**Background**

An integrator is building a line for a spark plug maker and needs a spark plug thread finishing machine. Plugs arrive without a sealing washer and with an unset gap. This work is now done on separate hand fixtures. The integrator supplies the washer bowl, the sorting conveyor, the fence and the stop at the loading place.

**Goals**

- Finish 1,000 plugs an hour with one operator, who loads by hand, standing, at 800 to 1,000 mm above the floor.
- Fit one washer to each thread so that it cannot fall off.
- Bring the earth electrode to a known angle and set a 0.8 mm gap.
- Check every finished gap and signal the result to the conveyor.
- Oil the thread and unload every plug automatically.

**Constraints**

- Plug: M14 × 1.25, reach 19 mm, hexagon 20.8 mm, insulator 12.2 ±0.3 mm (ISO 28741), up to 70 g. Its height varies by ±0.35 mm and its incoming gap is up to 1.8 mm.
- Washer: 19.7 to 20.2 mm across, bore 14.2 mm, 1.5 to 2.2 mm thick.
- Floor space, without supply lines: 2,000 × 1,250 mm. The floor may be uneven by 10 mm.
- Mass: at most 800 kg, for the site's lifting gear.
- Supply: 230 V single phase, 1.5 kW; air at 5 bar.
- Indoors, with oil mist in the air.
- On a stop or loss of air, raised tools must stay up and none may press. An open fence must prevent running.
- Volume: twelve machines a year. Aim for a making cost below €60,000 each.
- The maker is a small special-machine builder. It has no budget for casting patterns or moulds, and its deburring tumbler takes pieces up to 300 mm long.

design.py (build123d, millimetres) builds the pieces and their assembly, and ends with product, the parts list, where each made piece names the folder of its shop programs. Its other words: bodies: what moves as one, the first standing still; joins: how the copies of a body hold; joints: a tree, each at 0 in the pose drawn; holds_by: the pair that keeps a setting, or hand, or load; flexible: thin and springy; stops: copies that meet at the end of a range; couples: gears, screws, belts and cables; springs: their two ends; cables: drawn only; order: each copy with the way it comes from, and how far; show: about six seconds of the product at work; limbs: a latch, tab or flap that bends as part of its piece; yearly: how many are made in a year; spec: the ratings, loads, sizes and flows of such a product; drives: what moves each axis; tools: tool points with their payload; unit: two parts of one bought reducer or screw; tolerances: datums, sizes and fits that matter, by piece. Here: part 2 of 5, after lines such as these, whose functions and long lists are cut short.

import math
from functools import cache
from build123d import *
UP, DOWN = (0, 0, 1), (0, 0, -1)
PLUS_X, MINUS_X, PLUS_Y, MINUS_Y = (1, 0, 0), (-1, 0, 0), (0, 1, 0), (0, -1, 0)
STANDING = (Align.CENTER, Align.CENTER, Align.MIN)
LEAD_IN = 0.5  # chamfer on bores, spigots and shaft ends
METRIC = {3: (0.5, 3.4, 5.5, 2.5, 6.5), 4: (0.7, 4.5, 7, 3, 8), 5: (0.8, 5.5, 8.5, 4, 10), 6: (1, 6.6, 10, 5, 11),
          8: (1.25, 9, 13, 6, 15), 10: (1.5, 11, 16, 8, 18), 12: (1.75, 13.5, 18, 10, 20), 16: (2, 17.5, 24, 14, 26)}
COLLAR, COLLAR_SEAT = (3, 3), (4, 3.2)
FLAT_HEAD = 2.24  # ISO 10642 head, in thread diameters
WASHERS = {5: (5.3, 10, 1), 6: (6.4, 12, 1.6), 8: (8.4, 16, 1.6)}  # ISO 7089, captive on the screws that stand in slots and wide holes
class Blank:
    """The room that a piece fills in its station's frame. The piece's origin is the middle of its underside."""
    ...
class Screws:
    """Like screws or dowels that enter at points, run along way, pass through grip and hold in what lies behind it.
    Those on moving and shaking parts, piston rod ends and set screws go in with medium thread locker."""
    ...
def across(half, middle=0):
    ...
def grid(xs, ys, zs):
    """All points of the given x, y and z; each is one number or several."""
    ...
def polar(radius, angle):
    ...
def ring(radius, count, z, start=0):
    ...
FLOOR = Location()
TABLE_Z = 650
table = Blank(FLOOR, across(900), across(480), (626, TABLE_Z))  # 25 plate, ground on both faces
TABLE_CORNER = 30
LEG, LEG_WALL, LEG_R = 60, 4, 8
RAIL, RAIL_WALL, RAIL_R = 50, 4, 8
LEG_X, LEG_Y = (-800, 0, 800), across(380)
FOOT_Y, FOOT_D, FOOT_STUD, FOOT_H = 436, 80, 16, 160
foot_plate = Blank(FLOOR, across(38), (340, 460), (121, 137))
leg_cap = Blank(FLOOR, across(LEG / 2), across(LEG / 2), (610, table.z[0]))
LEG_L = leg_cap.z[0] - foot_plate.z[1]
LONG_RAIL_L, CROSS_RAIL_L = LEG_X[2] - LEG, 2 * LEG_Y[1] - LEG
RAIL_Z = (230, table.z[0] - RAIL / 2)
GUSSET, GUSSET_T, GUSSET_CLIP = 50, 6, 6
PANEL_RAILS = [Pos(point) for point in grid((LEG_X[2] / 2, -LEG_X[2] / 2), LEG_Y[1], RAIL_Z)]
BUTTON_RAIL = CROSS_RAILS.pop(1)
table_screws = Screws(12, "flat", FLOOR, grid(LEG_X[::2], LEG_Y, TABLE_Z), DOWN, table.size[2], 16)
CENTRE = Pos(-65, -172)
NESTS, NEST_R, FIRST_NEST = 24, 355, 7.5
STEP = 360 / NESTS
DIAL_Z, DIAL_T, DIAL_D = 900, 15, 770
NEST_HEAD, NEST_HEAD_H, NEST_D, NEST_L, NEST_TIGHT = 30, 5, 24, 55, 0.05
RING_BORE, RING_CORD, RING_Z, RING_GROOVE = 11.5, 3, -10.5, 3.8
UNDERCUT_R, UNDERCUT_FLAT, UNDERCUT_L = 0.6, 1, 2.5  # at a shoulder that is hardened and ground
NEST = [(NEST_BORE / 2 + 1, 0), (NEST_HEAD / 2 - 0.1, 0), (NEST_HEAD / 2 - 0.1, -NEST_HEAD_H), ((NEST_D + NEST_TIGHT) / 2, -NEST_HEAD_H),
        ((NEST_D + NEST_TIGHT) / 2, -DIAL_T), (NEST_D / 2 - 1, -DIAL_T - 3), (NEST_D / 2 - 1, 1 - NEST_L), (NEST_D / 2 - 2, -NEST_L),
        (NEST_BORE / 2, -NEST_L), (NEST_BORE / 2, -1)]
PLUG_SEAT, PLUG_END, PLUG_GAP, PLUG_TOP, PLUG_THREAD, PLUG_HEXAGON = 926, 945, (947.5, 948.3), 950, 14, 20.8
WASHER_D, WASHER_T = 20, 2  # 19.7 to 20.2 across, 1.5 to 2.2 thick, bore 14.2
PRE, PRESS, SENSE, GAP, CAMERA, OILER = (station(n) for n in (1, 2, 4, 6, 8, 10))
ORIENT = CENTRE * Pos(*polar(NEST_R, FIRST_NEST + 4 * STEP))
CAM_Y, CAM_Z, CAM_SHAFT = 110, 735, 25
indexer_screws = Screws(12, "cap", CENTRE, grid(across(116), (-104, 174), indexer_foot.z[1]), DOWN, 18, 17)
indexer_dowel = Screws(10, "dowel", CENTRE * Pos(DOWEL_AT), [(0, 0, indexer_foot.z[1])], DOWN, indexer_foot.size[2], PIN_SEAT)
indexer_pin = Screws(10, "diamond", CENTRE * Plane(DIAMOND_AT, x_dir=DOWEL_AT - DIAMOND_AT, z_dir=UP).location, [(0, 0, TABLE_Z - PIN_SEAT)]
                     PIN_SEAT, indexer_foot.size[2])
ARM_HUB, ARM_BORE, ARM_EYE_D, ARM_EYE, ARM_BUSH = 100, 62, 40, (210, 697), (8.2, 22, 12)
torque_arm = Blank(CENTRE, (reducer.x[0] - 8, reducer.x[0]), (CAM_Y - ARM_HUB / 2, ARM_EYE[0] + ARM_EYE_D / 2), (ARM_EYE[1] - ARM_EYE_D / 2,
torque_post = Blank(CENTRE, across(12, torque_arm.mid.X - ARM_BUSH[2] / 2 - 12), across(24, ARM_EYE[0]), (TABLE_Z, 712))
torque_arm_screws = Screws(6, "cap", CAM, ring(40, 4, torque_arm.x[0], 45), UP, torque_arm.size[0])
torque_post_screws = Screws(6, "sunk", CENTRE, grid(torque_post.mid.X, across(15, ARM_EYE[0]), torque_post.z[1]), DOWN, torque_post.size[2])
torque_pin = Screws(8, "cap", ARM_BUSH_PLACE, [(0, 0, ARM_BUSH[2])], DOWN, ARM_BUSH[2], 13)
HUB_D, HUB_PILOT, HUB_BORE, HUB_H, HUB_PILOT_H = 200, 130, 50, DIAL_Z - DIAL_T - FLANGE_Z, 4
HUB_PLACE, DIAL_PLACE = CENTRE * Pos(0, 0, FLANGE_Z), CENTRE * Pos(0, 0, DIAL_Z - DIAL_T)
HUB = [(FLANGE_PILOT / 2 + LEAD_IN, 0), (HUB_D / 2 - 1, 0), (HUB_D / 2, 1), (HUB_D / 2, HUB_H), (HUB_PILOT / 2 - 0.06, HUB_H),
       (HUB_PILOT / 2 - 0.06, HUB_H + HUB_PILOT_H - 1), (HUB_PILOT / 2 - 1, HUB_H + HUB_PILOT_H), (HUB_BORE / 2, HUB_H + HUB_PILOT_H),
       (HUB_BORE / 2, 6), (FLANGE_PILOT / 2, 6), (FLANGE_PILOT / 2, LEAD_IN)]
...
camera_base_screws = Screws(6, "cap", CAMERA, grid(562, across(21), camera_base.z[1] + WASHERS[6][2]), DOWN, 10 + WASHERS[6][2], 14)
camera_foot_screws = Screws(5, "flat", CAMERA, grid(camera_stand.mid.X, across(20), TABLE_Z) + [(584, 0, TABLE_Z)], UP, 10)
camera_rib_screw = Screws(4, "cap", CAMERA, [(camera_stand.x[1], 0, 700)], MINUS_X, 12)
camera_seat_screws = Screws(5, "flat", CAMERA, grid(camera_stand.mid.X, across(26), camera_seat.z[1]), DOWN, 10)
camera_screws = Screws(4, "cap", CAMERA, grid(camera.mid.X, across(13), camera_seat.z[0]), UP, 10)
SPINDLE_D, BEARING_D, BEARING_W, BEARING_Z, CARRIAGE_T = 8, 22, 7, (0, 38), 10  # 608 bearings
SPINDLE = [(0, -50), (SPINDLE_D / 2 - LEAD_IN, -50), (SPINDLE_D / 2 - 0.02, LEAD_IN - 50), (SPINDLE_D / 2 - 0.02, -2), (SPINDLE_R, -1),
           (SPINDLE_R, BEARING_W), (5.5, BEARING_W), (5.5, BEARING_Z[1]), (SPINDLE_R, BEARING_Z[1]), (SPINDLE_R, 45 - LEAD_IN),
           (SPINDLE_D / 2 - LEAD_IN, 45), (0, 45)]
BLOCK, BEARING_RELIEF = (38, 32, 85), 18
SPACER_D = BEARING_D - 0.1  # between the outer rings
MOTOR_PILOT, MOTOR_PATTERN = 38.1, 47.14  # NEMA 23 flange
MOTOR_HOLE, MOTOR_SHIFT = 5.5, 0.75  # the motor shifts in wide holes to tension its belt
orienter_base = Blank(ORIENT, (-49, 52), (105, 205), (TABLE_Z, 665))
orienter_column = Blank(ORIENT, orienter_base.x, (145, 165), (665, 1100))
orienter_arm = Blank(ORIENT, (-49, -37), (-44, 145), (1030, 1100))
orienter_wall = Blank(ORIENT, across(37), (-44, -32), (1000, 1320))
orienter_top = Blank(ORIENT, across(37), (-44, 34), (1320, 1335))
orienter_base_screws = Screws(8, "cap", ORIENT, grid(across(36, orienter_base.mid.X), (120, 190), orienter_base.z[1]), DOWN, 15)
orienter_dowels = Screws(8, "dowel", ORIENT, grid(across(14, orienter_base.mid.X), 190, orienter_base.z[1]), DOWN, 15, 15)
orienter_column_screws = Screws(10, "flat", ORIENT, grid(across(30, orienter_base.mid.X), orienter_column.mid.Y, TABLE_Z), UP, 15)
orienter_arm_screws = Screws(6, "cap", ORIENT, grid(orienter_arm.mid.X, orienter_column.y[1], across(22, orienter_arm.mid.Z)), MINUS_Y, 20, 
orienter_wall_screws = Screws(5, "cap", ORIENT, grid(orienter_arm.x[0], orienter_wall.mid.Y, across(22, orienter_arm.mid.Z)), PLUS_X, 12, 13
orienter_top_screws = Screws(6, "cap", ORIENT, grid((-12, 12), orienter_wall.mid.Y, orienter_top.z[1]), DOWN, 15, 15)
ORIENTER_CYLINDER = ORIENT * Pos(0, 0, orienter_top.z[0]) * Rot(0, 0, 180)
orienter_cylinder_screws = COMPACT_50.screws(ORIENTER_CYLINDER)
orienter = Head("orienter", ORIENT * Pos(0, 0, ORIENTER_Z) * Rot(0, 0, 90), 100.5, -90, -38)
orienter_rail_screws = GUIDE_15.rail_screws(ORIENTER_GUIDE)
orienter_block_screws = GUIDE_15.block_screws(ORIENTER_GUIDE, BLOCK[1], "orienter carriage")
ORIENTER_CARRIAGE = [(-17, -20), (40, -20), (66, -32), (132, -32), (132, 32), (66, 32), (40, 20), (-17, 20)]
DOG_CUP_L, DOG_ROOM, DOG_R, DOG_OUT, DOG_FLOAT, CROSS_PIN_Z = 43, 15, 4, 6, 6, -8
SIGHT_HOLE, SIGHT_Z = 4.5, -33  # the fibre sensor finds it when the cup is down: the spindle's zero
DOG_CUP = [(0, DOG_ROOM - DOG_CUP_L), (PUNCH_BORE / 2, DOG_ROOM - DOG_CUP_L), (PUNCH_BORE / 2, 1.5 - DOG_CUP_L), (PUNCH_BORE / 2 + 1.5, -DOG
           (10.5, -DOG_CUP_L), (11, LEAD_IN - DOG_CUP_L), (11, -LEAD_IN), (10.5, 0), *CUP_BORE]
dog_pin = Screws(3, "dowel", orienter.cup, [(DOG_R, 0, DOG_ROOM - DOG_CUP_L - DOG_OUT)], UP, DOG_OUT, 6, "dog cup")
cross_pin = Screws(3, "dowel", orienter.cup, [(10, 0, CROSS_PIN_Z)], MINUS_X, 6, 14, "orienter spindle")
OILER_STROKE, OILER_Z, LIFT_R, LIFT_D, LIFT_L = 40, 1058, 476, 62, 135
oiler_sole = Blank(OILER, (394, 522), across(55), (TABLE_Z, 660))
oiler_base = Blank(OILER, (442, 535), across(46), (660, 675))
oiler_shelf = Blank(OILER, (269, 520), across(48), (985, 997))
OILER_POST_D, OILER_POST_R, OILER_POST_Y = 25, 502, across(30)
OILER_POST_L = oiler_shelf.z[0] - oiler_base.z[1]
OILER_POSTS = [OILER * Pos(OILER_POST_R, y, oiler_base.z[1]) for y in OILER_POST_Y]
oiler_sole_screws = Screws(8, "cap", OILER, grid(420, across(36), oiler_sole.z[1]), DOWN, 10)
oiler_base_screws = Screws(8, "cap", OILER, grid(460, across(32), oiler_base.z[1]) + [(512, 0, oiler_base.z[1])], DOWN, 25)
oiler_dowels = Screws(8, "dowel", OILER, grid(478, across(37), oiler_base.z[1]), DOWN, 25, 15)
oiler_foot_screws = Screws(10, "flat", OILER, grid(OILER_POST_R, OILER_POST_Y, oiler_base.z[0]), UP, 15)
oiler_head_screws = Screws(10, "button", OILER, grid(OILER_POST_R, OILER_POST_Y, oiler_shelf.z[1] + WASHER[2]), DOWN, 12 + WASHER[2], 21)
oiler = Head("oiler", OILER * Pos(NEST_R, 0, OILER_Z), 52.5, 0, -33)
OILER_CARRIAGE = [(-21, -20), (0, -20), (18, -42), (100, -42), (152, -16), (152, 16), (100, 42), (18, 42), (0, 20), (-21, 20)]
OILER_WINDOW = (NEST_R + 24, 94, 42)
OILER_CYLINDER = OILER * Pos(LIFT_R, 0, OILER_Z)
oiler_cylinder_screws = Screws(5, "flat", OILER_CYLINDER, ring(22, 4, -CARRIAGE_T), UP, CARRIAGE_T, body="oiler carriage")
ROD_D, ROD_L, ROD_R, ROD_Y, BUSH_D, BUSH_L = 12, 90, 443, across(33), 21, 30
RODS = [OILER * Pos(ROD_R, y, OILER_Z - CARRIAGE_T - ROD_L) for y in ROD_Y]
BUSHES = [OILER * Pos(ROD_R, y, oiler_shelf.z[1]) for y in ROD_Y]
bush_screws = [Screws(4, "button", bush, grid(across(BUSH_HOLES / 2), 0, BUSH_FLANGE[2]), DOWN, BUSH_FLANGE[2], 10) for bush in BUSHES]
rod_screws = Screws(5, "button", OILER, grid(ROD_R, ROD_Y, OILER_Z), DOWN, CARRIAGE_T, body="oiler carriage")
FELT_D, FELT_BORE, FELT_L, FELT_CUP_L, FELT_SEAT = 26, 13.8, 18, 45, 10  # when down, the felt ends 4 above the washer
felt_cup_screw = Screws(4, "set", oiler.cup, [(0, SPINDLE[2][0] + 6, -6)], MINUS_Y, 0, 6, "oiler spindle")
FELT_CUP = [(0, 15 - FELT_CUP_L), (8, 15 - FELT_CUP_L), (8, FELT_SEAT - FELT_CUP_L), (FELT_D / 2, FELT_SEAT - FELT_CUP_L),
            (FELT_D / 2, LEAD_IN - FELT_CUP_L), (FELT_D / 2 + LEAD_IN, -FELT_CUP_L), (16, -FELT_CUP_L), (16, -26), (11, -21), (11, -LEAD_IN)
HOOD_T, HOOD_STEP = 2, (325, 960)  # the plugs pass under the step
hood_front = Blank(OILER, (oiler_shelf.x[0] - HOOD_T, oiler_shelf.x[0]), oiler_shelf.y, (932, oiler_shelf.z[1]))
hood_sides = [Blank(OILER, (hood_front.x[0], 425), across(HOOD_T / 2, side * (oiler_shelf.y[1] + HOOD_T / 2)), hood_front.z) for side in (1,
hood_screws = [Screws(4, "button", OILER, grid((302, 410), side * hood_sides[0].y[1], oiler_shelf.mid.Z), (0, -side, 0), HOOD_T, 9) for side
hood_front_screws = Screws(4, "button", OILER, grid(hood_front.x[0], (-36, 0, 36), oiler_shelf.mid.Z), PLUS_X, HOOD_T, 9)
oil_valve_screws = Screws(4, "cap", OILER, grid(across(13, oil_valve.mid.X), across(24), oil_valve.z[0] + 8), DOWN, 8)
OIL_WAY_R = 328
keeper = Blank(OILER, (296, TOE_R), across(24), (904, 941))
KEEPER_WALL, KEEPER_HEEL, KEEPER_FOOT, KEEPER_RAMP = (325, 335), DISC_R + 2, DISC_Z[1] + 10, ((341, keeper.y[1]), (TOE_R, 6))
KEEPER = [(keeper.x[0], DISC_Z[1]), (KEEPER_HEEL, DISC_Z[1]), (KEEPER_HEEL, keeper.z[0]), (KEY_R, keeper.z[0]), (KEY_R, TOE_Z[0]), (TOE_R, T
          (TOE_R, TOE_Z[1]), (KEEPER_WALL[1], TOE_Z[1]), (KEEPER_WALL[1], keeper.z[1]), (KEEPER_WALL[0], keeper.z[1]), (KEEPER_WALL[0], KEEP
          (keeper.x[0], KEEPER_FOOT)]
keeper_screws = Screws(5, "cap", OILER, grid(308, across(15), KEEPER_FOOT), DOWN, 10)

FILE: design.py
NOZZLE = OILER * Plane((KEEPER_WALL[0], 0, 935.5), z_dir=PLUS_X).location
NOZZLE_THREAD, NOZZLE_BORE, NOZZLE_L, NOZZLE_TAIL = 5, 1, NEST_R - FELT_D / 2 - 0.2 - KEEPER_WALL[0], 10

# ---------------------------------------------------------------- unloader
shelf = Blank(FLOOR, (-752, -272), (-596, -484), (table.z[0] - 12, table.z[0]))
SHELF_ARM, SHELF_ARM_X = (40, 30), (-730, -436, -303)
SHELF_SLOT_Y, SHELF_SLOT, SHELF_ARM_L = (-574, -504), 12, 180
SHELF_ARMS = [Pos(x, LEG_Y[0] - RAIL / 2 - SHELF_ARM_L / 2, shelf.z[0] - SHELF_ARM[1] / 2) for x in SHELF_ARM_X]
SHELF_SEAT = shelf.z[1] + WASHERS[8][2]
shelf_screws = Screws(8, "cap", FLOOR, grid(SHELF_ARM_X[0], SHELF_SLOT_Y, SHELF_SEAT)
                      + [(SHELF_ARM_X[1], SHELF_SLOT_Y[1], SHELF_SEAT), (SHELF_ARM_X[2], SHELF_SLOT_Y[0], SHELF_SEAT)], DOWN, 12 + WASHERS[8][2], 17)
POST_D, POST_L, POST_X, POST_Y = 30, 620, (-672, -352), -540
POSTS = [Pos(x, POST_Y, shelf.z[1]) for x in POST_X]
SOCKET = [(POST_D / 2 + 0.02, 0), (41, 0), (41, 12), (24, 12), (24, 59), (23, 60), (POST_D / 2 + 1, 60), (POST_D / 2 + 0.02, 59)]
socket_screws = [Screws(6, "cap", post, ring(33, 4, 12, 45), DOWN, 12, 8) for post in POSTS]
socket_set_screws = [Screws(8, "set", post, grid(0, -POST_D / 2 - 8, (26, 47)), PLUS_Y, 0, 8) for post in POSTS]
CLAMP_X, CLAMP_HALF, CLAMP_H, CLAMP_TAB, CLAMP_SLIT, CLAMP_Z = (-36, 27), 27, 80, (100, 12), 2, 1160
CLAMPS = [Pos(x, POST_Y, CLAMP_Z) * Rot(0, turn, 0) for x, turn in zip(POST_X, (0, 180))]
clamp_screws = [Screws(6, "sunk", clamp, grid(-26, -CLAMP_HALF, across(22)), PLUS_Y, CLAMP_HALF + CLAMP_SLIT / 2, 14) for clamp in CLAMPS]
beam_screws = [Screws(6, "sunk", clamp, grid((48, 84), CLAMP_HALF - CLAMP_TAB[1], across(22)), PLUS_Y, CLAMP_TAB[1], 11) for clamp in CLAMPS]
beam = Blank(FLOOR, (-700, -320), across(6, POST_Y + CLAMP_HALF + 6), (1110, 1220))
TRAVERSE_STROKE, TRAVERSE_BORE = 200, 20
traverse = Blank(FLOOR, (-700, -350), (beam.y[1], -463), (1150, 1212))
traverse_screws = Screws(5, "flat", FLOOR, grid(across(165, traverse.mid.X), beam.y[0], across(21, traverse.mid.Z)), PLUS_Y, 12)
saddle = Blank(FLOOR, across(50, traverse.mid.X + TRAVERSE_STROKE / 2), (traverse.y[1], -450), traverse.z)
ANGLE_T = 10
carriage_angle = Blank(FLOOR, (-562, -372), (-500, saddle.y[1] + ANGLE_T), (1128, 1228))
carriage_screws = Screws(5, "cap", FLOOR, grid((-438, -388), carriage_angle.y[1], across(20, saddle.mid.Z)), MINUS_Y, ANGLE_T, body="traverse")
pick_plate = Blank(CENTRE, (-437, -198), (-301, -198), (1047, 1057))
PICK_PLATE = [(-437, -301), (-198, -301), (-198, -262), (-265, -262), (-265, -198), (-298, -198), (-298, -262), (-387, -262), (-387, -226), (-437, -226)]
PICK_WINDOW = (-252, -282, 30, 20)
LIFT_PLACE = Pos(-477, carriage_angle.y[1], pick_plate.z[1] + LIFT_SLIDE.end) * Rot(0, 0, -90)
lift_screws = Screws(5, "flat", LIFT_PLACE, grid(ANGLE_T, across(16), (96, 136)), MINUS_X, ANGLE_T, body="traverse")
pick_plate_screws = Screws(5, "cap", LIFT_PLACE, grid(-30, across(16), -LIFT_SLIDE.end - 10), UP, 10, body="lift")
GRIPPER, JAW_Y, JAW_STROKE, FINGER = (28, 56, 35), (17.5, 23.5), 3, (18, 10, 22)
JAW_SPARE = 1  # stroke that is left when the fingers close on the thread
FINGER_HOLLOW = (0, FINGER[1] / 2 - JAW_Y[0] + JAW_STROKE - JAW_SPARE, 0)
GRIPPERS = [CENTRE * Pos(*polar(NEST_R, FIRST_NEST + nest * STEP), pick_plate.z[0]) for nest in (14, 15)]
JAWS = [gripper * Rot(0, 0, turn) for gripper in GRIPPERS for turn in (0, 180)]
FINGERS = [jaw * Pos(0, JAW_Y[0] - FINGER[1] / 2, -GRIPPER[2] - 1 - FINGER[2]) for jaw in JAWS]
gripper_screws = [Screws(4, "sunk", gripper, grid(0, across(10), 10), DOWN, 10, 7, "lift") for gripper in GRIPPERS]
finger_screws = [Screws(3, "cap", jaw, grid(across(5.5), JAW_Y[1], -GRIPPER[2] - 7), MINUS_Y, 6, 4, f"jaw {k + 1}") for k, jaw in enumerate(JAWS)]

# ---------------------------------------------------------------- controls and air under the table
panel = Blank(FLOOR, (100, 700), (LEG_Y[1] - RAIL / 2 - 5, LEG_Y[1] - RAIL / 2), (212, 618))
PANEL_SCREW_X = (-240, -80, 80, 240)
panel_screws = Screws(4, "cap", FLOOR, grid([panel.mid.X + x for x in PANEL_SCREW_X], panel.y[0], RAIL_Z), PLUS_Y, panel.size[1], 5)
# Air unit, oil tank and the line's sockets face the rear on a plate of their own, away from the mains
service_plate = Blank(FLOOR, (-345, -135), panel.y, panel.z)
service_screws = Screws(4, "cap", FLOOR, grid([x - LEG_X[2] / 2 for x in PANEL_SCREW_X[2:]], panel.y[0], RAIL_Z), PLUS_Y, panel.size[1], 5)
LINE_SOCKETS, SOCKET_THREAD, SOCKET_TAIL = [Plane((x, panel.y[1], 500), z_dir=PLUS_Y).location for x in across(25, service_plate.mid.X)], 16, 10
COVER_SHEET, COVER_FLANGE, COVER_SEAM, GASKET_T, GASKET_SET, GASKET_LAP = 1.5, 20, 0.2, 3, 2, 6
cover = Blank(FLOOR, (135, 665), (panel.y[1] + GASKET_SET, panel.y[1] + 120), (262, 568))
gasket = Blank(FLOOR, (cover.x[0] - COVER_FLANGE, cover.x[1] + COVER_FLANGE), (panel.y[1], panel.y[1] + GASKET_T), (cover.z[0] - 4, cover.z[1] + 4))
VENT_Z, FILTER = (cover.z[0] + 50, cover.z[1] - 50), (330, 5, 54)
FILTERS = [Pos(cover.mid.X, cover.y[1] - COVER_SHEET - FILTER[1] / 2, z) for z in VENT_Z]
cover_screws = Screws(4, "button", FLOOR, grid((cover.x[0] - 11, cover.x[1] + 11), cover.y[0] + COVER_SHEET, (300, 530)), MINUS_Y, COVER_SHEET + GASKET_SET, 5)
LUG_T, LUG_L, KNOB_D = 4, 12, 28


class Unit:
    """A bought unit in its case, with a lug above and below it. Its back is the plane y = 0, and it stands out toward +y."""

    def __init__(self, x, z, size, face=panel.y[1], turn=0, roll=0, frame=FLOOR):
        self.size, self.place = size, frame * Pos(x, face, z) * Rot(0, 0, turn) * Rot(0, roll, 0)
        self.screws = Screws(4, "cap", self.place, grid(0, LUG_T, across(size[2] / 2 + LUG_L / 2)), MINUS_Y, LUG_T, 4)


breaker, contactor = Unit(630, 490, (36, 70, 85)), Unit(578, 490, (45, 85, 80))
safety_relay, power_supply = Unit(530, 490, (23, 105, 100)), Unit(470, 490, (65, 100, 100))
plc, terminals = Unit(290, 490, (250, 75, 90)), Unit(535, 350, (190, 75, 45))
inverter, feeder_control = Unit(400, 350, (72, 108, 110)), Unit(315, 350, (60, 80, 110))
stepper_drivers = [Unit(x, 350, (34, 76, 110)) for x in (180, 240)]
valve_island = Unit(270, 470, (270, 62, 90), panel.y[0], 180)
air_unit, oil_tank = Unit(-190, 350, (100, 60, 130)), Unit(-295, 350, (70, 70, 130))
# The stop buttons stand out beyond the table's edge, one at the unloader's end and one behind the presses; the main switch has a case of its own
BOX, MUSHROOM_D = (46, 65, 150), 40
button_box = Unit(0, RAIL_Z[1], BOX, 0, 90, 90, Pos(LEG_X[0] - RAIL / 2, -240))
stop_box = Unit(-300, RAIL_Z[1], BOX, LEG_Y[1] + RAIL / 2, 0, 90)
main_switch = Unit(500, RAIL_Z[1], BOX, LEG_Y[1] + RAIL / 2, 0, 90)
SWITCH_PORTS = [(-14, 55, BOX[2] / 2), (14, 28, BOX[2] / 2)], UP
PANEL_UNITS = [breaker, contactor, safety_relay, power_supply, plc, terminals, inverter, feeder_control, *stepper_drivers, valve_island]
GROMMET_D, GROMMET_BORE = 32, 28
ENTRY_D, ENTRY_R, ENTRY_LANES = 40, 13, 10  # sealed cable entries, with a membrane for each lead
PANEL_WAYS = [Plane((x, panel.y[0], 290), x_dir=PLUS_X, z_dir=MINUS_Y).location for x in (475, 525, 575)]
MAINS_WAY = Plane((641, panel.y[0], 290), z_dir=MINUS_Y).location
WAYS = {"drive": (CENTRE, -290, -20), "feed": (CENTRE, 590, -26), "placer": (CENTRE, 435, 88), "presses": (PRE, 467, 0), "orienter": (ORIENT, 100, 130),
        "gap": (GAP, 450, 0), "camera": (CAMERA, 634, 0), "oiler": (OILER, 420, 0), "unloader": (FLOOR, -660, -270)}
TABLE_WAYS = {name: frame * Pos(x, y, TABLE_Z) for name, (frame, x, y) in WAYS.items()}
GROMMET_HEAD, FITTING_D, FITTING_L = 36, 10, 12
VALVES, VALVE_PITCH = 13, 20
# Panel, frame, table and cover each have an earth lug on bare metal; x runs along its barrel
EARTH_T, EARTH_L = 1, 14
EARTH_LUGS = [Plane(at, x_dir=along, z_dir=normal).location for at, along, normal in (
    ((608, panel.y[1], 278), UP, PLUS_Y), ((LEG_X[0] + RAIL / 2, 200, RAIL_Z[1]), DOWN, PLUS_X), ((560, 60, table.z[0]), PLUS_Y, DOWN),
    ((603, cover.y[1] - COVER_SHEET, 276), MINUS_X, MINUS_Y))]
earth_screws = [Screws(4, "cap", lug, [(0, 0, EARTH_T)], DOWN, EARTH_T, engage) for lug, engage in zip(EARTH_LUGS, (4, 4, 7))]
cover_earth_screw = Screws(4, "button", EARTH_LUGS[3], [(0, 0, -COVER_SHEET)], UP, COVER_SHEET + EARTH_T, 5.5)
# Where push-in fittings and plugs stand on the bought units, and the way they point
SHUTTLE_PORTS = grid(SHUTTLE_CAP / 2, 0, (7 - SHUTTLE_L, -7)), PLUS_X
BIG_PORTS = grid(0, BIG_SQUARE / 2, (21, BIG_L - 21)), PLUS_Y
LIFT_PORTS = grid(LIFT_D / 2 - 2, 0, (14, LIFT_L - 14)), PLUS_X
TRAVERSE_PORTS = grid(12 - traverse.size[0] / 2, (-14, -2), 0), DOWN
GRIPPER_PORTS = grid(6 - GRIPPER[0] / 2, across(7), -12), MINUS_X
GATE_PORTS = grid(across(5.5), 3, gate.size[2]), UP
ORIENTER_PLUG, OILER_PLUG, CAMERA_PLUG = ([(32, 0, 110)], PLUS_X), ([(0, -28, 48)], MINUS_Y), ([(camera.size[0] / 2, 0, 30)], PLUS_X)


# ================================================================ features that the pieces share
def stock(blank):
    """The blank as a plain block."""
    Box(*blank.size, align=STANDING)


def block(x, y, z, mode=Mode.ADD):
    with Locations((sum(x) / 2, sum(y) / 2, sum(z) / 2)):
        Box(abs(x[1] - x[0]), abs(y[1] - y[0]), abs(z[1] - z[0]), mode=mode)


def rod(d, starts, way, length, mode=Mode.ADD):
    """Cylinders that run along way from each start."""
    with Locations(*[Plane(start, z_dir=way).location for start in starts]):
        Cylinder(d / 2, length, align=STANDING, mode=mode)


def bore(d, starts, way, length):
    rod(d, starts, way, length, Mode.SUBTRACT)


def seat_bore(d, mouths, way, length):
    """Reamed bores with a lead-in."""
    bore(d, mouths, way, length)
    with Locations(*[Plane(mouth, z_dir=way).location for mouth in mouths]):
        Cone(d / 2 + LEAD_IN, d / 2, LEAD_IN, align=STANDING, mode=Mode.SUBTRACT)


def plate(blank, outline, normal="z"):
    """A plate that fills the blank's thickness; its outline is given in the station's other two coordinates."""
    o = blank.origin
    plane, shift, thick = {"z": (Plane.XY, (o.X, o.Y), blank.size[2]), "y": (Plane.XZ.offset(-blank.size[1] / 2), (o.X, o.Z), blank.size[1]),
                           "x": (Plane.YZ.offset(-blank.size[0] / 2), (o.Y, o.Z), blank.size[0])}[normal]
    with BuildSketch(plane) as sketch:
        Polygon(*anticlockwise([(u - shift[0], v - shift[1]) for u, v in outline]), align=None)
    extrude(sketch.sketch, thick, dir=plane.z_dir)


def anticlockwise(points):
    area = sum(a[0] * b[1] - b[0] * a[1] for a, b in zip(points, points[1:] + points[:1]))
    return points if area > 0 else points[::-1]


def revolved(profile):
    """A round piece from its half section, as (radius, height)."""
    with BuildSketch(Plane.XZ) as sketch:
        Polygon(*anticlockwise(profile), align=None)
    revolve(sketch.sketch, Axis.Z)


def bar(d, length):
    """The half section of a round bar with chamfered ends."""
    return [(0, 0), (d / 2 - 1, 0), (d / 2, 1), (d / 2, length - 1), (d / 2 - 1, length), (0, length)]


def sleeve(inner, outer, low, high):
    return [(inner / 2, low), (outer / 2, low), (outer / 2, high), (inner / 2, high)]


def tube(width, height, wall, radius, length, plane=Plane.XY):
    with BuildSketch(plane) as sketch:
        RectangleRounded(width, height, radius)
        RectangleRounded(width - 2 * wall, height - 2 * wall, radius - wall, mode=Mode.SUBTRACT)
    extrude(sketch.sketch, length)


def slots(centres, width, travel, angle, thick):
    with BuildSketch() as sketch:
        with Locations(*[(c.X, c.Y) for c in centres]):
            SlotCenterToCenter(travel, width, angle)
    extrude(sketch.sketch, thick, mode=Mode.SUBTRACT)


def pin_slot(z, travel, length):
    """An upright slot through a round piece, for a cross pin that lies at its upper end z."""
    with BuildSketch(Plane.YZ) as sketch:
        with Locations((0, z - travel / 2)):
            SlotCenterToCenter(travel, PIN_SLOT, 90)
    extrude(sketch.sketch, length / 2, both=True, mode=Mode.SUBTRACT)


def local(place, other):
    """Where another place lies in the piece that stands at place."""
    return (place.inverse() * other).position


def passage(box, seat):
    """From where to where a screw's axis lies inside a box, measured from its seat."""
    start, way, near, far = seat.position, -Plane(seat).z_dir, -1e9, 1e9
    for p, w, low, high in zip(start, way, box.min, box.max):
        if abs(w) > 1e-6:
            a, b = sorted(((low - p) / w, (high - p) / w))
            near, far = max(near, a), min(far, b)
        elif not low < p < high:
            return 1e9, -1e9
    return near, far


def holes(part, place, *sets):
    """The holes for these screws: clearance with its head seat where they pass, a thread where they hold, a reamed hole for a dowel."""
    box, tools = part.part.bounding_box(), []
    for s in sets:
        for seat in (place.inverse() * seat for seat in s.seats):
            near, far = passage(box, seat)
            if near > s.reach - 0.1 or far < 0.1:
                continue
            cuts = []
            thread_end = s.reach + 1.5 * s.pitch
            pilot_end = thread_end + 2 * s.pitch
            if s.head in ("dowel", "diamond"):
                cuts.append((s.d, near, far if far < s.reach + 8 else s.reach + 2))
                if s.head == "diamond" and near < 0.1:
                    cuts.append((s.d + COLLAR_SEAT[0], s.grip - COLLAR_SEAT[1], s.grip))
            elif s.head == "set":
                cuts.append((s.d, near, s.reach + s.d / 2))
            else:
                if near < s.grip - 0.1:
                    cuts.append((METRIC[s.d][1], max(near, 0), min(far, s.grip)))
                    if s.sink and near < 0.1:
                        cuts.append((METRIC[s.d][4], 0, s.sink))
                if far > s.grip + 0.1:
                    blind = far > pilot_end + 0.3 * s.d + 1
                    cuts += [(s.d, s.grip, thread_end), (s.d - s.pitch, thread_end, pilot_end)] if blind else [(s.d, s.grip, far)]
            tools += [Solid.make_cylinder(d / 2, b - a, Plane(seat).offset(-b)) for d, a, b in cuts]
            if s.head == "flat" and near < 0.1:
                mouth = FLAT_HEAD * s.d / 2 + 0.02
                tools.append(Solid.make_cone(s.d / 2, mouth, mouth - s.d / 2, Plane(seat).offset(s.d / 2 - mouth)))
    if tools:
        add(tools, mode=Mode.SUBTRACT)


def drilled_block(blank, *sets):
    with BuildPart() as part:
        stock(blank)
        holes(part, blank.place, *sets)
    return part.part


def drilled_plate(blank, outline, normal, *sets):
    with BuildPart() as part:
        plate(blank, outline, normal)
        holes(part, blank.place, *sets)
    return part.part


def undercut(r, z, way):
    """The relief where a round of radius r meets its shoulder at height z: a ramp in, and a radius out."""
    root = r - UNDERCUT_R
    with BuildSketch(Plane.XZ) as sketch:
        Polygon(*anticlockwise([(r + 1, z), (root, z), (root, z + way * UNDERCUT_FLAT), (r, z + way * UNDERCUT_L), (r + 1, z + way * UNDERCUT_L)]), align=None)
        fillet(sketch.vertices().sort_by_distance((root, z))[0], UNDERCUT_R)
    revolve(sketch.sketch, Axis.Z, mode=Mode.SUBTRACT)


def turned(profile, place=FLOOR, *sets):
    with BuildPart() as part:
        revolved(profile)
        holes(part, place, *sets)
    return part.part


def nosed(blank, shoulder):
    """The outline of a press bed, which narrows to a nose under the dial's rim."""
    half = [(blank.x[0], NOSE_HALF), (NEST_R + 10, NOSE_HALF), (shoulder, blank.y[1]), (blank.x[1], blank.y[1])]
    return half + [(x, -y) for x, y in half[::-1]]


# ================================================================ frame and table
def make_leg():
    with BuildPart() as part:
        tube(LEG, LEG, LEG_WALL, LEG_R, LEG_L)
        bore(5, [(0, 0, 25)], PLUS_Y, LEG)  # vent
    return part.part


def make_long_rail():
    with BuildPart() as part:
        tube(RAIL, RAIL, RAIL_WALL, RAIL_R, LONG_RAIL_L, Plane.YZ.offset(-LONG_RAIL_L / 2))
    return part.part


def make_panel_rail():
    with BuildPart() as part:
        add(make_long_rail())
        bore(panel_screws.d, grid(PANEL_SCREW_X, 0, 0), MINUS_Y, RAIL)
        bore(main_switch.screws.d, [local(PANEL_RAILS[1], seat) for seat in main_switch.screws.seats], MINUS_Y, RAIL / 2)
    return part.part


def make_cross_rail():
    with BuildPart() as part:
        tube(RAIL, RAIL, RAIL_WALL, RAIL_R, CROSS_RAIL_L, Plane.XZ.offset(-CROSS_RAIL_L / 2))
    return part.part


def make_button_rail():
    with BuildPart() as part:
        add(make_cross_rail())
        bore(button_box.screws.d, [local(BUTTON_RAIL, seat) for seat in button_box.screws.seats], PLUS_X, RAIL / 2)
        bore(earth_screws[1].d, [local(BUTTON_RAIL, EARTH_LUGS[1])], MINUS_X, RAIL / 2)
    return part.part


def make_shelf_arm():
    with BuildPart() as part:
        Box(SHELF_ARM[0], SHELF_ARM_L, SHELF_ARM[1])
        holes(part, SHELF_ARMS[0], shelf_screws)
    return part.part


def make_gusset():
    with BuildPart() as part:
        with BuildSketch(Plane.XZ):
            Polygon((0, GUSSET_CLIP), (GUSSET_CLIP, 0), (GUSSET, 0), (GUSSET, GUSSET_CLIP), (GUSSET_CLIP, GUSSET), (0, GUSSET), align=None)
        extrude(amount=GUSSET_T / 2, both=True)
    return part.part


def make_foot_plate():
    with BuildPart() as part:
        stock(foot_plate)
        bore(FOOT_STUD, [foot_plate.at(0, FOOT_Y, foot_plate.z[0])], UP, foot_plate.size[2])
    return part.part


def make_leg_cap():
    with BuildPart() as part:
        with BuildSketch():
            RectangleRounded(LEG, LEG, LEG_R)
        extrude(amount=leg_cap.size[2])
        bore(table_screws.d, [(0, 0, 0)], UP, leg_cap.size[2])
    return part.part


def make_table():
    with BuildPart() as part:
        stock(table)
        chamfer(part.edges().filter_by(Axis.Z), TABLE_CORNER)
        bore(GROMMET_D, [local(table.place, way) for way in TABLE_WAYS.values()], DOWN, table.size[2])  # cable ways
        holes(part, table.place, table_screws, indexer_screws, indexer_dowel, indexer_pin, torque_post_screws, post_foot_screws, pedestal_screws,
              placer_base_screws, pre_base_screws, pre_dowels, press_base_screws, press_dowels, orienter_base_screws, orienter_dowels, gap_base_screws,
              gap_dowels, camera_base_screws, oiler_sole_screws, oiler_base_screws, oiler_dowels, placer_dowels, earth_screws[2])
    return part.part


# ================================================================ dial
def make_torque_arm():
    with BuildPart() as part:
        hub, eye = (torque_arm.at(torque_arm.x[0], *centre) for centre in ((CAM_Y, CAM_Z), ARM_EYE))
        along = (eye - hub).normalized()
        with BuildSketch(Plane(hub, x_dir=along, z_dir=PLUS_X)):
            length = (eye - hub).length
            flank = math.degrees(math.acos((ARM_HUB - ARM_EYE_D) / 2 / length))
            (hub_x, hub_y), (eye_x, eye_y) = polar(ARM_HUB / 2, flank), polar(ARM_EYE_D / 2, flank)
            Polygon((hub_x, -hub_y), (length + eye_x, -eye_y), (length + eye_x, eye_y), (hub_x, hub_y), align=None)
            Circle(ARM_HUB / 2)
            with Locations((length, 0)):
                Circle(ARM_EYE_D / 2)
        extrude(amount=torque_arm.size[0])
        bore(ARM_BORE, [hub], PLUS_X, torque_arm.size[0])
        bore(ARM_BUSH[1], [eye], PLUS_X, torque_arm.size[0])
        holes(part, torque_arm.place, torque_arm_screws)
    return part.part


def make_torque_post():
    return drilled_block(torque_post, torque_post_screws, torque_pin)


def make_hub():
    with BuildPart() as part:
        revolved(HUB)
        bore(dial_dowel.d, [local(HUB_PLACE, seat) for seat in dial_dowel.seats], DOWN, DIAL_T + HUB_H)
        holes(part, HUB_PLACE, hub_screws, hub_pin, dial_screws)
    return part.part


def make_dial():
    with BuildPart() as part:
        revolved(sleeve(HUB_PILOT, DIAL_D, 0, DIAL_T))
        with Locations((0, 0, DIAL_T)), PolarLocations(NEST_R, NESTS, FIRST_NEST):
            CounterBoreHole(NEST_D / 2, NEST_HEAD / 2, NEST_HEAD_H)
        holes(part, DIAL_PLACE, dial_screws, dial_dowel)
    return part.part


def make_nest():
    with BuildPart() as part:
        revolved(NEST)
        undercut(*NEST[3], -1)
        bore(RING_BORE + 2 * RING_CORD, [(0, 0, RING_Z - RING_GROOVE / 2)], UP, RING_GROOVE)
    return part.part


def make_centre_post():
    return turned(bar(centre_post.size[0], centre_post.size[2]), centre_post.place, post_foot_screws, post_head_screws)


def make_post_flange():
    with BuildPart() as part:
        Cylinder(post_flange.size[0] / 2, post_flange.size[2], align=STANDING)
        holes(part, post_flange.place, post_head_screws, disc_screws)
    return part.part


def make_inner_disc():
    with BuildPart() as part:
        Cylinder(DISC_R, DISC_Z[1] - DISC_Z[0], align=STANDING)
        split(bisect_by=Plane.YZ.offset(CHORD), keep=Keep.BOTTOM)
        holes(part, DISC_PLACE, disc_screws, blade_base_screws, blade_valve_screws, probe_stand_screws, nest_stand_screws, keeper_screws)
    return part.part


def fan(span, radius):
    """A wedge from the dial's centre that covers these angles out to the radius."""
    return [(0, 0), *(polar(2 * radius, angle) for angle in span)]


def make_sector():
    with BuildPart() as part:
        with BuildSketch():
            Circle(SECTOR_R)
            Polygon(*fan(SECTOR_SPAN, SECTOR_R), align=None, mode=Mode.INTERSECT)
            Rectangle(2 * CHORD + 1, DIAL_D, mode=Mode.SUBTRACT)
        extrude(amount=DISC_Z[1] - DISC_Z[0])
        holes(part, DISC_PLACE, sector_screws, guide_screws, sensor_stand_screws)
    return part.part


def make_curved_guide():
    with BuildPart() as part:
        with BuildSketch():
            Circle(GUIDE_R[1])
            Circle(GUIDE_R[0], mode=Mode.SUBTRACT)
            Polygon(*fan(GUIDE_SPAN, GUIDE_R[1]), align=None, mode=Mode.INTERSECT)
        extrude(amount=GUIDE_T)
        holes(part, GUIDE_PLACE, guide_screws)
    return part.part

# ================================================================ washer feed
def make_pedestal_base():
    return drilled_block(pedestal_base, pedestal_screws, wall_foot_screws)


def make_pedestal_wall():
    return drilled_block(pedestal_walls[0], wall_foot_screws, wall_head_screws)


def make_pedestal_top():
    return drilled_block(pedestal_top, wall_head_screws, feeder_screws)


def grooved(blank, *sets):
    """A length of track with the washers' groove along it."""
    with BuildPart() as part:
        stock(blank)
        block(across(blank.size[0]), across(GROOVE / 2), (FLOOR_Z - TRACK_Z[0], blank.size[2]), Mode.SUBTRACT)
        holes(part, blank.place, *sets)
    return part.part


def make_track():
    return grooved(track, track_screws, track_end_screws)


def make_fixed_track():
    return grooved(bridge_track, bridge_screws)


def make_track_cover():
    return drilled_block(track_cover, track_screws, track_end_screws)


def make_fixed_cover():
    return drilled_block(bridge_cover, bridge_screws)


def make_channel():
    inlet = channel.at(DROP_X, TRACK_Y, FLOOR_Z)
    with BuildPart() as part:
        stock(channel)
        block(across(GROOVE / 2), across(channel.size[1]), (inlet.Z, channel.size[2]), Mode.SUBTRACT)
        block((0, channel.size[0]), across(GROOVE / 2, inlet.Y), (inlet.Z, channel.size[2]), Mode.SUBTRACT)
        holes(part, channel.place, channel_screws)
    return part.part


def make_ledge():
    step = ledge.at(*LEDGE_STEP)
    with BuildPart() as part:
        stock(ledge)
        block((-ledge.size[0], step.X), across(ledge.size[1]), (step.Z, ledge.size[2]), Mode.SUBTRACT)
        holes(part, LEDGES[0], ledge_screws[0])
    return part.part


def make_channel_cover():
    with BuildPart() as part:
        stock(channel_cover)
        bore(PILOT_D + 1.3, [channel_cover.at(DROP_X, DROP_Y, COVER_Z[0])], UP, COVER_T)
        slots([Vector(0, -8)], 8, 110, 90, COVER_T)  # sight slot
        holes(part, channel_cover.place, channel_screws, washer_stop)
    return part.part


def make_pusher():
    back = -pusher.size[1] / 2
    with BuildPart() as part:
        stock(pusher)
        block(across(WASHER_D), (back + PUSHER_LUG, pusher.size[1]), (PUSHER_T, pusher.size[2]), Mode.SUBTRACT)
        bore(PUSHER_BORE, [(0, back, SHUTTLE_Z - FLOOR_Z)], PLUS_Y, PUSHER_LUG)
        bore(SPRING_ROOM, [(0, back, SHUTTLE_Z - FLOOR_Z)], PLUS_Y, LIGHT_SPRING.fitted - PUSHER_FLOAT)
    return part.part


def make_shuttle_bracket():
    with BuildPart() as part:
        stock(shuttle_bracket)
        bore(16, [local(shuttle_bracket.place, SHUTTLE)], PLUS_Y, shuttle_bracket.size[1])  # M16 x 1.5 cylinder nose
        holes(part, shuttle_bracket.place, shuttle_bracket_screws)
    return part.part


def make_placer_base():
    return drilled_block(placer_base, placer_base_screws, placer_dowels, placer_stand_screws)


def make_placer_stand():
    return drilled_block(placer_stand, placer_stand_screws, deck_screws, placer_rail_screws)


def make_deck():
    with BuildPart() as part:
        plate(deck, DECK)
        bore(DROP_D, [deck.at(DROP_X, DROP_Y, deck.z[0])], UP, deck.size[2])
        bore(COMPACT_32.rod + 2, [local(deck.place, PLACER_CYLINDER)], UP, deck.size[2])
        holes(part, deck.place, deck_screws, placer_cylinder_screws, bridge_screws, channel_screws, shuttle_bracket_screws, gate_screws)
    return part.part


def rod_thread(d, mouth, depth):
    """The blind thread that takes a floating joint's stud from above."""
    pitch = METRIC[d][0]
    bore(d, [mouth], DOWN, depth + 1.5 * pitch)
    bore(d - pitch, [mouth], DOWN, depth + 3.5 * pitch)


def make_slider():
    with BuildPart() as part:
        plate(slider, SLIDER, "x")
        rod_thread(COMPACT_32.thread, local(slider.place, PLACER_CYLINDER * Pos(0, 0, COMPACT_32.foot)), 1.5 * COMPACT_32.thread)
        holes(part, slider.place, slider_screws, placer_arm_screws)
    return part.part


def make_placer_arm():
    return drilled_plate(placer_arm, PLACER_ARM, "z", placer_arm_screws, placer_pin_screw)


def make_placer_pin():
    return turned(PLACER_PIN, PIN_PLACE, placer_pin_screw, pilot_pin)


def make_pilot():
    with BuildPart() as part:
        revolved(PILOT)
        pin_slot(PILOT_PIN_Z, PILOT_FLOAT, 2 * PILOT_D)
    return part.part


def coil(spring):
    return turned(sleeve(spring.outer - 2 * spring.wire, spring.outer, 0, spring.fitted))


def make_light_spring():
    return coil(LIGHT_SPRING)


# ================================================================ pre-press and final press
def make_anvil():
    return turned(ANVIL, ANVILS[0], anvil_screws[0])


def hollow_punch(part, profile):
    """A punch that goes over the plug's thread, with a radius at the floor of its bore."""
    revolved(profile)
    fillet(part.edges().filter_by(GeomType.CIRCLE).filter_by_position(Axis.Z, profile[1][1] - 1, profile[1][1] + 1), UNDERCUT_R)
    undercut(*SHANK_END[0], 1)


def make_punch():
    with BuildPart() as part:
        hollow_punch(part, PUNCH)
    return part.part


def make_staking_punch():
    with BuildPart() as part:
        hollow_punch(part, STAKING_PUNCH)
        with BuildSketch(Plane.XY.offset(-PUNCH_L)):
            Circle(PUNCH_D / 2)
            with PolarLocations(TOOTH_TIP[0], TEETH):
                Rectangle(TOOTH_TIP[0], TOOTH_W, mode=Mode.SUBTRACT)
        extrude(amount=-TOOTH_H, mode=Mode.SUBTRACT)
    return part.part


def make_pre_press_base():
    with BuildPart() as part:
        stock(pre_base)
        bore(GROMMET_HEAD + 2, [local(pre_base.place, TABLE_WAYS["presses"])], UP, pre_base.size[2])
        holes(part, pre_base.place, pre_base_screws, pre_dowels, pre_riser_screws, pre_riser_dowels)
    return part.part


def make_pre_press_riser():
    return drilled_block(pre_risers[0], pre_riser_screws, pre_riser_dowels, pre_bed_screws, pre_bed_dowels)


def make_pre_press_bed():
    return drilled_plate(pre_bed, nosed(pre_bed, 398), "z", pre_bed_screws, pre_bed_dowels, pre_column_screws, pre_column_dowels, pre_rib_foot_screw, anvil_screws[0])


def make_pre_press_column():
    return drilled_block(pre_column, pre_column_screws, pre_column_dowels, pre_rib_screws, pre_slide_screws)


def make_pre_press_rib():
    return drilled_plate(pre_rib, PRE_RIB, "y", pre_rib_foot_screw, pre_rib_screws)


def make_punch_holder():
    with BuildPart() as part:
        stock(punch_holder)
        seat_bore(SHANK, [(0, 0, 0)], UP, punch_holder.size[2])
        holes(part, punch_holder.place, punch_holder_screws, pre_shank_screw)
    return part.part


def make_press_base():
    return drilled_block(press_base, press_base_screws, press_dowels, press_riser_screws, press_riser_dowels)


def make_press_riser():
    return drilled_block(press_risers[0], press_riser_screws, press_riser_dowels, press_bed_screws, press_bed_dowels)


def make_press_bed():
    return drilled_plate(press_bed, nosed(press_bed, 398), "z", press_bed_screws, press_bed_dowels, press_foot_screws, press_foot_dowels, anvil_screws[1])


def make_press_foot():
    return drilled_block(press_foot, press_foot_screws, press_foot_dowels)


def make_press_column():
    with BuildPart() as part:
        stock(press_column)
        with BuildSketch(Plane(RAIL_SEAT_MID, x_dir=PLUS_Y, z_dir=MINUS_X)):
            RectangleRounded(*RAIL_SEAT[1:], SEAT_CORNER)
        extrude(amount=RAIL_SEAT[0], mode=Mode.SUBTRACT)
        holes(part, press_column.place, press_rail_screws)
    return part.part


def make_press_rib():
    return drilled_plate(press_rib, PRESS_RIB, "y")


def make_press_head():
    with BuildPart() as part:
        stock(press_head)
        bore(BIG_BOSS + 1, [local(press_head.place, BIG_CYLINDER)], DOWN, press_head.size[2])
        holes(part, press_head.place, big_cylinder_screws)
    return part.part


def make_ram():
    with BuildPart() as part:
        stock(ram)
        seat_bore(SHANK, [ram.at(NEST_R, 0, ram.z[0])], UP, SHANK_L + 3)
        rod_thread(16, ram.at(NEST_R, 0, ram.z[1]), JOINT_STUD)
        holes(part, ram.place, ram_screws, press_shank_screw)
    return part.part


# ================================================================ gap press and gauge blade
def make_gap_base():
    with BuildPart() as part:
        plate(gap_base, GAP_BASE)
        bore(GROMMET_HEAD + 2, [local(gap_base.place, TABLE_WAYS["gap"])], UP, gap_base.size[2])
        holes(part, gap_base.place, gap_base_screws, gap_dowels, gap_foot_screws)
    return part.part


def make_gap_wall():
    return drilled_block(gap_wall, gap_foot_screws, gap_wall_screws, anvil_bracket_screws, *tie_screws)


def make_gap_side():
    with BuildPart() as part:
        plate(gap_side, GAP_SIDE, "y")
        bore(SPARE_HOLE, [gap_side.at(*spot) for spot in SPARE_HOLES], PLUS_Y, gap_side.size[1])
        holes(part, gap_side.place, gap_foot_screws, gap_wall_screws, gap_shelf_screws, gap_rail_screws)
    return part.part


def make_gap_shelf():
    top = gap_shelves[0]
    with BuildPart() as part:
        stock(top)
        bore(COMPACT_50.joint_flats + 4, [(0, 0, 0)], UP, top.size[2])
        holes(part, top.place, gap_shelf_screws, gap_cylinder_screws)
    return part.part


def make_anvil_bracket():
    return drilled_block(anvil_bracket, anvil_bracket_screws, anvil_screws[2])


def make_gap_ram():
    with BuildPart() as part:
        stock(gap_ram)
        seat_bore(SHANK, [gap_ram.at(NEST_R, 0, gap_ram.z[0])], UP, GAP_SHANK_L - GAP_FLOAT + GAP_SPRING.fitted)
        rod_thread(COMPACT_50.thread, gap_ram.at(GAP_AXIS, 0, GAP_RAM_TOP), 1.5 * COMPACT_50.thread)
        holes(part, gap_ram.place, gap_ram_screws, gap_pin)
    return part.part


def make_gap_punch():
    with BuildPart() as part:
        revolved(GAP_PUNCH)
        undercut(*SHANK_END[0], 1)
        bore(gap_pin.d + GAP_FLOAT, [(0, -SHANK, GAP_PIN_Z - GAP_FLOAT / 2)], PLUS_Y, 2 * SHANK)
    return part.part


def make_gap_spring():
    return coil(GAP_SPRING)


def make_tie_arm():
    return drilled_plate(tie_arms[0], TIE_ARM, "y", tie_screws[0], tie_end_screws[0])


def make_tie_bar():
    return drilled_block(tie_bars[0], tie_bar_screws, tie_end_screws[0])


def make_blade_base():
    return drilled_plate(blade_base, BLADE_BASE, "z", blade_base_screws, sector_screws, blade_post_screws, blade_slide_screws)


def make_blade_post():
    post = blade_posts[0]
    step = post.at(tie_bars[0].x[0], 0, tie_bars[0].z[0])
    with BuildPart() as part:
        stock(post)
        block((step.X, post.size[0]), across(post.size[1]), (step.Z, post.size[2]), Mode.SUBTRACT)
        holes(part, post.place, blade_post_screws, tie_bar_screws)
    return part.part


def make_blade_holder():
    step = blade_holder.at(blade_holder.x[0] + HOLDER_FLANGE, 0, BLADE_Z[0])
    with BuildPart() as part:
        stock(blade_holder)
        block((step.X, blade_holder.size[0]), across(blade_holder.size[1]), (step.Z, blade_holder.size[2]), Mode.SUBTRACT)
        bore(HOLDER_HOLE, [local(blade_holder.place, seat) for seat in blade_holder_screws.seats], MINUS_X, blade_holder_screws.grip)
        holes(part, blade_holder.place, blade_screws)
    return part.part


def make_gauge_blade():
    tip, run = blade.size[0] / 2, 5
    rise = run * math.tan(math.radians(BLADE_BEVEL))
    with BuildPart() as part:
        plate(blade, BLADE)
        with BuildSketch(Plane.XZ):
            for z, way in zip(BLADE_NOSE, (-1, 1)):
                Polygon(*anticlockwise([(tip, z), (tip - run, z + way * rise), (tip, z + way * rise)]), align=None)
        extrude(amount=blade.size[1], both=True, mode=Mode.SUBTRACT)
        holes(part, blade.place, blade_screws)
    return part.part


def make_blade_clamp():
    return drilled_block(blade_clamp, blade_screws)


# ================================================================ sensor stands and camera bracket
def make_sensor_stand():
    return drilled_block(sensor_stand, sensor_stand_screws, sensor_bar_screws, fibre_sensor_screws)


def make_sensor_bar():
    with BuildPart() as part:
        stock(sensor_bar)
        bore(6.6, [sensor_bar.at(sensor_bar.x[0], 0, sensor_bar.mid.Z)], PLUS_X, sensor_bar.size[0])
        holes(part, sensor_bar.place, sensor_bar_screws)
    return part.part


def make_probe_stand():
    with BuildPart() as part:
        stock(probe_stand)
        bore(PROBE_D, [probe_stand.at(probe_stand.x[0], probe_stand.mid.Y, PROBE_Z)], PLUS_X, probe_stand.size[0])  # M12 x 1
        holes(part, probe_stand.place, probe_stand_screws)
    return part.part


def make_camera_base():
    with BuildPart() as part:
        stock(camera_base)
        slots([local(camera_base.place, seat) for seat in camera_base_screws.seats], *CAMERA_SLOT, 0, camera_base.size[2])
        holes(part, camera_base.place, camera_foot_screws)
    return part.part


def make_camera_stand():
    return drilled_block(camera_stand, camera_foot_screws, camera_rib_screw, camera_seat_screws)


def make_camera_rib():
    return drilled_plate(camera_rib, CAMERA_RIB, "y", camera_foot_screws, camera_rib_screw)


def make_camera_seat():
    return drilled_block(camera_seat, camera_seat_screws, camera_screws)


# ================================================================ orienter and oiler
def make_spindle():
    return turned(SPINDLE, orienter.place, cross_pin)


def make_bearing_spacer():
    return turned(sleeve(BEARING_RELIEF, SPACER_D, BEARING_W, BEARING_Z[1]))


def make_spindle_block():
    with BuildPart() as part:
        Box(*BLOCK, align=STANDING)
        seat_bore(BEARING_D, [(0, 0, 0)], UP, BEARING_Z[1] + BEARING_W)
        bore(BEARING_RELIEF, [(0, 0, 0)], UP, BEARING_Z[1] + BEARING_W + 3)
        rod_thread(COMPACT_50.thread, (0, 0, BLOCK[2]), 1.5 * COMPACT_50.thread)
        holes(part, orienter.block, orienter.block_screws, orienter_block_screws)
    return part.part


def carriage_plate(head, outline):
    """The plate that carries a spindle block and its motor; it retains the lower bearing."""
    with BuildSketch() as sketch:
        Polygon(*anticlockwise(outline), align=None)
        Circle(BEARING_RELIEF / 2, mode=Mode.SUBTRACT)
        with Locations((head.distance, 0)):
            Circle(math.ceil(MOTOR_PILOT + 2 * MOTOR_SHIFT) / 2, mode=Mode.SUBTRACT)
            with GridLocations(MOTOR_PATTERN, MOTOR_PATTERN, 2, 2):
                Circle(MOTOR_HOLE / 2, mode=Mode.SUBTRACT)
    extrude(sketch.sketch, CARRIAGE_T, dir=DOWN)


def make_orienter_carriage():
    with BuildPart() as part:
        carriage_plate(orienter, ORIENTER_CARRIAGE)
        holes(part, orienter.place, orienter.block_screws)
    return part.part


def make_orienter_base():
    return drilled_block(orienter_base, orienter_base_screws, orienter_dowels, orienter_column_screws)


def make_orienter_column():
    return drilled_block(orienter_column, orienter_column_screws, orienter_arm_screws)


def make_orienter_arm():
    return drilled_block(orienter_arm, orienter_arm_screws, orienter_wall_screws)


def make_orienter_wall():
    return drilled_block(orienter_wall, orienter_wall_screws, orienter_top_screws, orienter_rail_screws)


def make_orienter_top():
    with BuildPart() as part:
        stock(orienter_top)
        bore(COMPACT_50.rod + 2, [local(orienter_top.place, ORIENTER_CYLINDER)], UP, orienter_top.size[2])
        holes(part, orienter_top.place, orienter_top_screws, orienter_cylinder_screws)
    return part.part


def make_dog_cup():
    with BuildPart() as part:
        revolved(DOG_CUP)
        bore(dog_pin.d, [(DOG_R, 0, DOG_ROOM - DOG_CUP_L)], UP, dog_pin.length - DOG_OUT)
        pin_slot(CROSS_PIN_Z, DOG_FLOAT, DOG_CUP_L)
        bore(SIGHT_HOLE, [(0, 0, SIGHT_Z)], PLUS_Y, DOG_CUP_L)
    return part.part


def make_felt_cup():
    return turned(FELT_CUP, oiler.cup, felt_cup_screw)

def make_keeper():
    (x0, y0), (x1, y1) = ((x - keeper.mid.X, y) for x, y in KEEPER_RAMP)
    with BuildPart() as part:
        plate(keeper, KEEPER, "y")
        with BuildSketch():
            for side in (-1, 1):
                Polygon(*anticlockwise([(x0, side * y0), (x1, side * y1), (x1, side * y0)]), align=None)
        extrude(amount=keeper.size[2], mode=Mode.SUBTRACT)
        bore(NOZZLE_THREAD, [local(keeper.place, NOZZLE)], PLUS_X, KEEPER_WALL[1] - KEEPER_WALL[0])
        holes(part, keeper.place, keeper_screws)
    return part.part


def make_oiler_sole():
    with BuildPart() as part:
        stock(oiler_sole)
        bore(GROMMET_HEAD + 2, [local(oiler_sole.place, TABLE_WAYS["oiler"])], UP, oiler_sole.size[2])
        holes(part, oiler_sole.place, oiler_sole_screws, oiler_base_screws, oiler_dowels)
    return part.part


def make_oiler_base():
    return drilled_block(oiler_base, oiler_base_screws, oiler_dowels, oiler_foot_screws)


def make_oiler_post():
    return turned(bar(OILER_POST_D, OILER_POST_L), OILER_POSTS[0], oiler_foot_screws, oiler_head_screws)


def make_oiler_shelf():
    low, thick = oiler_shelf.z[0], oiler_shelf.size[2]
    with BuildPart() as part:
        stock(oiler_shelf)
        with BuildSketch():
            with Locations(oiler_shelf.at(OILER_WINDOW[0], 0, low)):
                RectangleRounded(*OILER_WINDOW[1:], 12)
        extrude(amount=thick, mode=Mode.SUBTRACT)
        seat_bore(BUSH_D, [local(oiler_shelf.place, bush) for bush in BUSHES], DOWN, thick)
        bore(12, [oiler_shelf.at(LIFT_R, 0, low)], UP, thick)  # takes the lift cylinder's rod
        bore(5.5, [oiler_shelf.at(OIL_WAY_R, 0, low)], UP, thick)
        holes(part, oiler_shelf.place, oiler_head_screws, oil_valve_screws, hood_front_screws, *hood_screws, *bush_screws)
    return part.part


def make_oiler_carriage():
    with BuildPart() as part:
        carriage_plate(oiler, OILER_CARRIAGE)
        bore(20, [local(oiler.place, OILER_CYLINDER)], DOWN, CARRIAGE_T)
        holes(part, oiler.place, oiler.block_screws, oiler_cylinder_screws, rod_screws)
    return part.part


def make_guide_rod():
    return turned(bar(ROD_D - 0.02, ROD_L), RODS[0], rod_screws)


def make_hood_side():
    (x0, x1), (z0, z1), (step_x, step_z) = hood_sides[0].x, hood_sides[0].z, HOOD_STEP
    return drilled_plate(hood_sides[0], [(x0, z0), (step_x, z0), (step_x, step_z), (x1, step_z), (x1, z1), (x0, z1)], "y", hood_screws[0])


def make_hood_front():
    return drilled_block(hood_front, hood_front_screws)


# ================================================================ unloader
def make_shelf():
    with BuildPart() as part:
        stock(shelf)
        slots([local(shelf.place, seat) for seat in shelf_screws.seats], 9, SHELF_SLOT, 0, shelf.size[2])
        holes(part, shelf.place, *socket_screws)
    return part.part


def make_socket():
    return turned(SOCKET, POSTS[0], socket_screws[0], socket_set_screws[0])


def make_post():
    return turned(bar(POST_D - 0.02, POST_L))


def make_post_clamp():
    with BuildPart() as part:
        with BuildSketch(Plane.XY.offset(-CLAMP_H / 2)) as sketch:
            Polygon((CLAMP_X[0], -CLAMP_HALF), (CLAMP_X[1], -CLAMP_HALF), (CLAMP_X[1], CLAMP_HALF - CLAMP_TAB[1]),
                    (CLAMP_TAB[0], CLAMP_HALF - CLAMP_TAB[1]), (CLAMP_TAB[0], CLAMP_HALF), (CLAMP_X[0], CLAMP_HALF), align=None)
            Circle(POST_D / 2, mode=Mode.SUBTRACT)
        extrude(amount=CLAMP_H)
        block((CLAMP_X[0], 0), across(CLAMP_SLIT / 2), across(CLAMP_H), Mode.SUBTRACT)
        holes(part, CLAMPS[0], clamp_screws[0], beam_screws[0])
    return part.part


def make_beam():
    return drilled_block(beam, *beam_screws, traverse_screws)


def make_carriage_angle():
    a = carriage_angle
    outline = [(a.y[0], a.z[1]), (a.y[0], a.z[1] - ANGLE_T), (saddle.y[1], a.z[1] - ANGLE_T), (saddle.y[1], a.z[0]), (a.y[1], a.z[0]), (a.y[1], a.z[1])]
    with BuildPart() as part:
        plate(a, outline, "x")
        holes(part, a.place, carriage_screws, lift_screws)
    return part.part


def make_pick_plate():
    with BuildPart() as part:
        plate(pick_plate, PICK_PLATE)
        with BuildSketch():
            with Locations(pick_plate.at(*PICK_WINDOW[:2], pick_plate.z[0])):
                RectangleRounded(*PICK_WINDOW[2:], 5)
        extrude(amount=pick_plate.size[2], mode=Mode.SUBTRACT)
        holes(part, pick_plate.place, pick_plate_screws, *gripper_screws)
    return part.part


def make_finger():
    with BuildPart() as part:
        Box(*FINGER, align=STANDING)
        bore(PLUG_THREAD, [FINGER_HOLLOW], UP, FINGER[2])
        holes(part, FINGERS[0], finger_screws[0])
    return part.part


# ================================================================ control panel
def make_panel():
    with BuildPart() as part:
        stock(panel)
        bore(ENTRY_D, [local(panel.place, way) for way in PANEL_WAYS], PLUS_Y, panel.size[1])
        bore(12, [local(panel.place, MAINS_WAY)], PLUS_Y, panel.size[1])  # M12 x 1.5 gland
        holes(part, panel.place, panel_screws, cover_screws, earth_screws[0], *[unit.screws for unit in PANEL_UNITS])
    return part.part


def make_service_plate():
    with BuildPart() as part:
        stock(service_plate)
        bore(SOCKET_THREAD, [local(service_plate.place, socket) for socket in LINE_SOCKETS], MINUS_Y, service_plate.size[1])  # M16 x 1.5
        holes(part, service_plate.place, service_screws, air_unit.screws, oil_tank.screws)
    return part.part


def make_cover_gasket():
    with BuildPart() as part:
        stock(gasket)
        block(across(cover.size[0] / 2 - GASKET_LAP), across(GASKET_T), across(cover.size[2] / 2 - GASKET_LAP, gasket.size[2] / 2), Mode.SUBTRACT)
        holes(part, gasket.place, cover_screws)
    return part.part
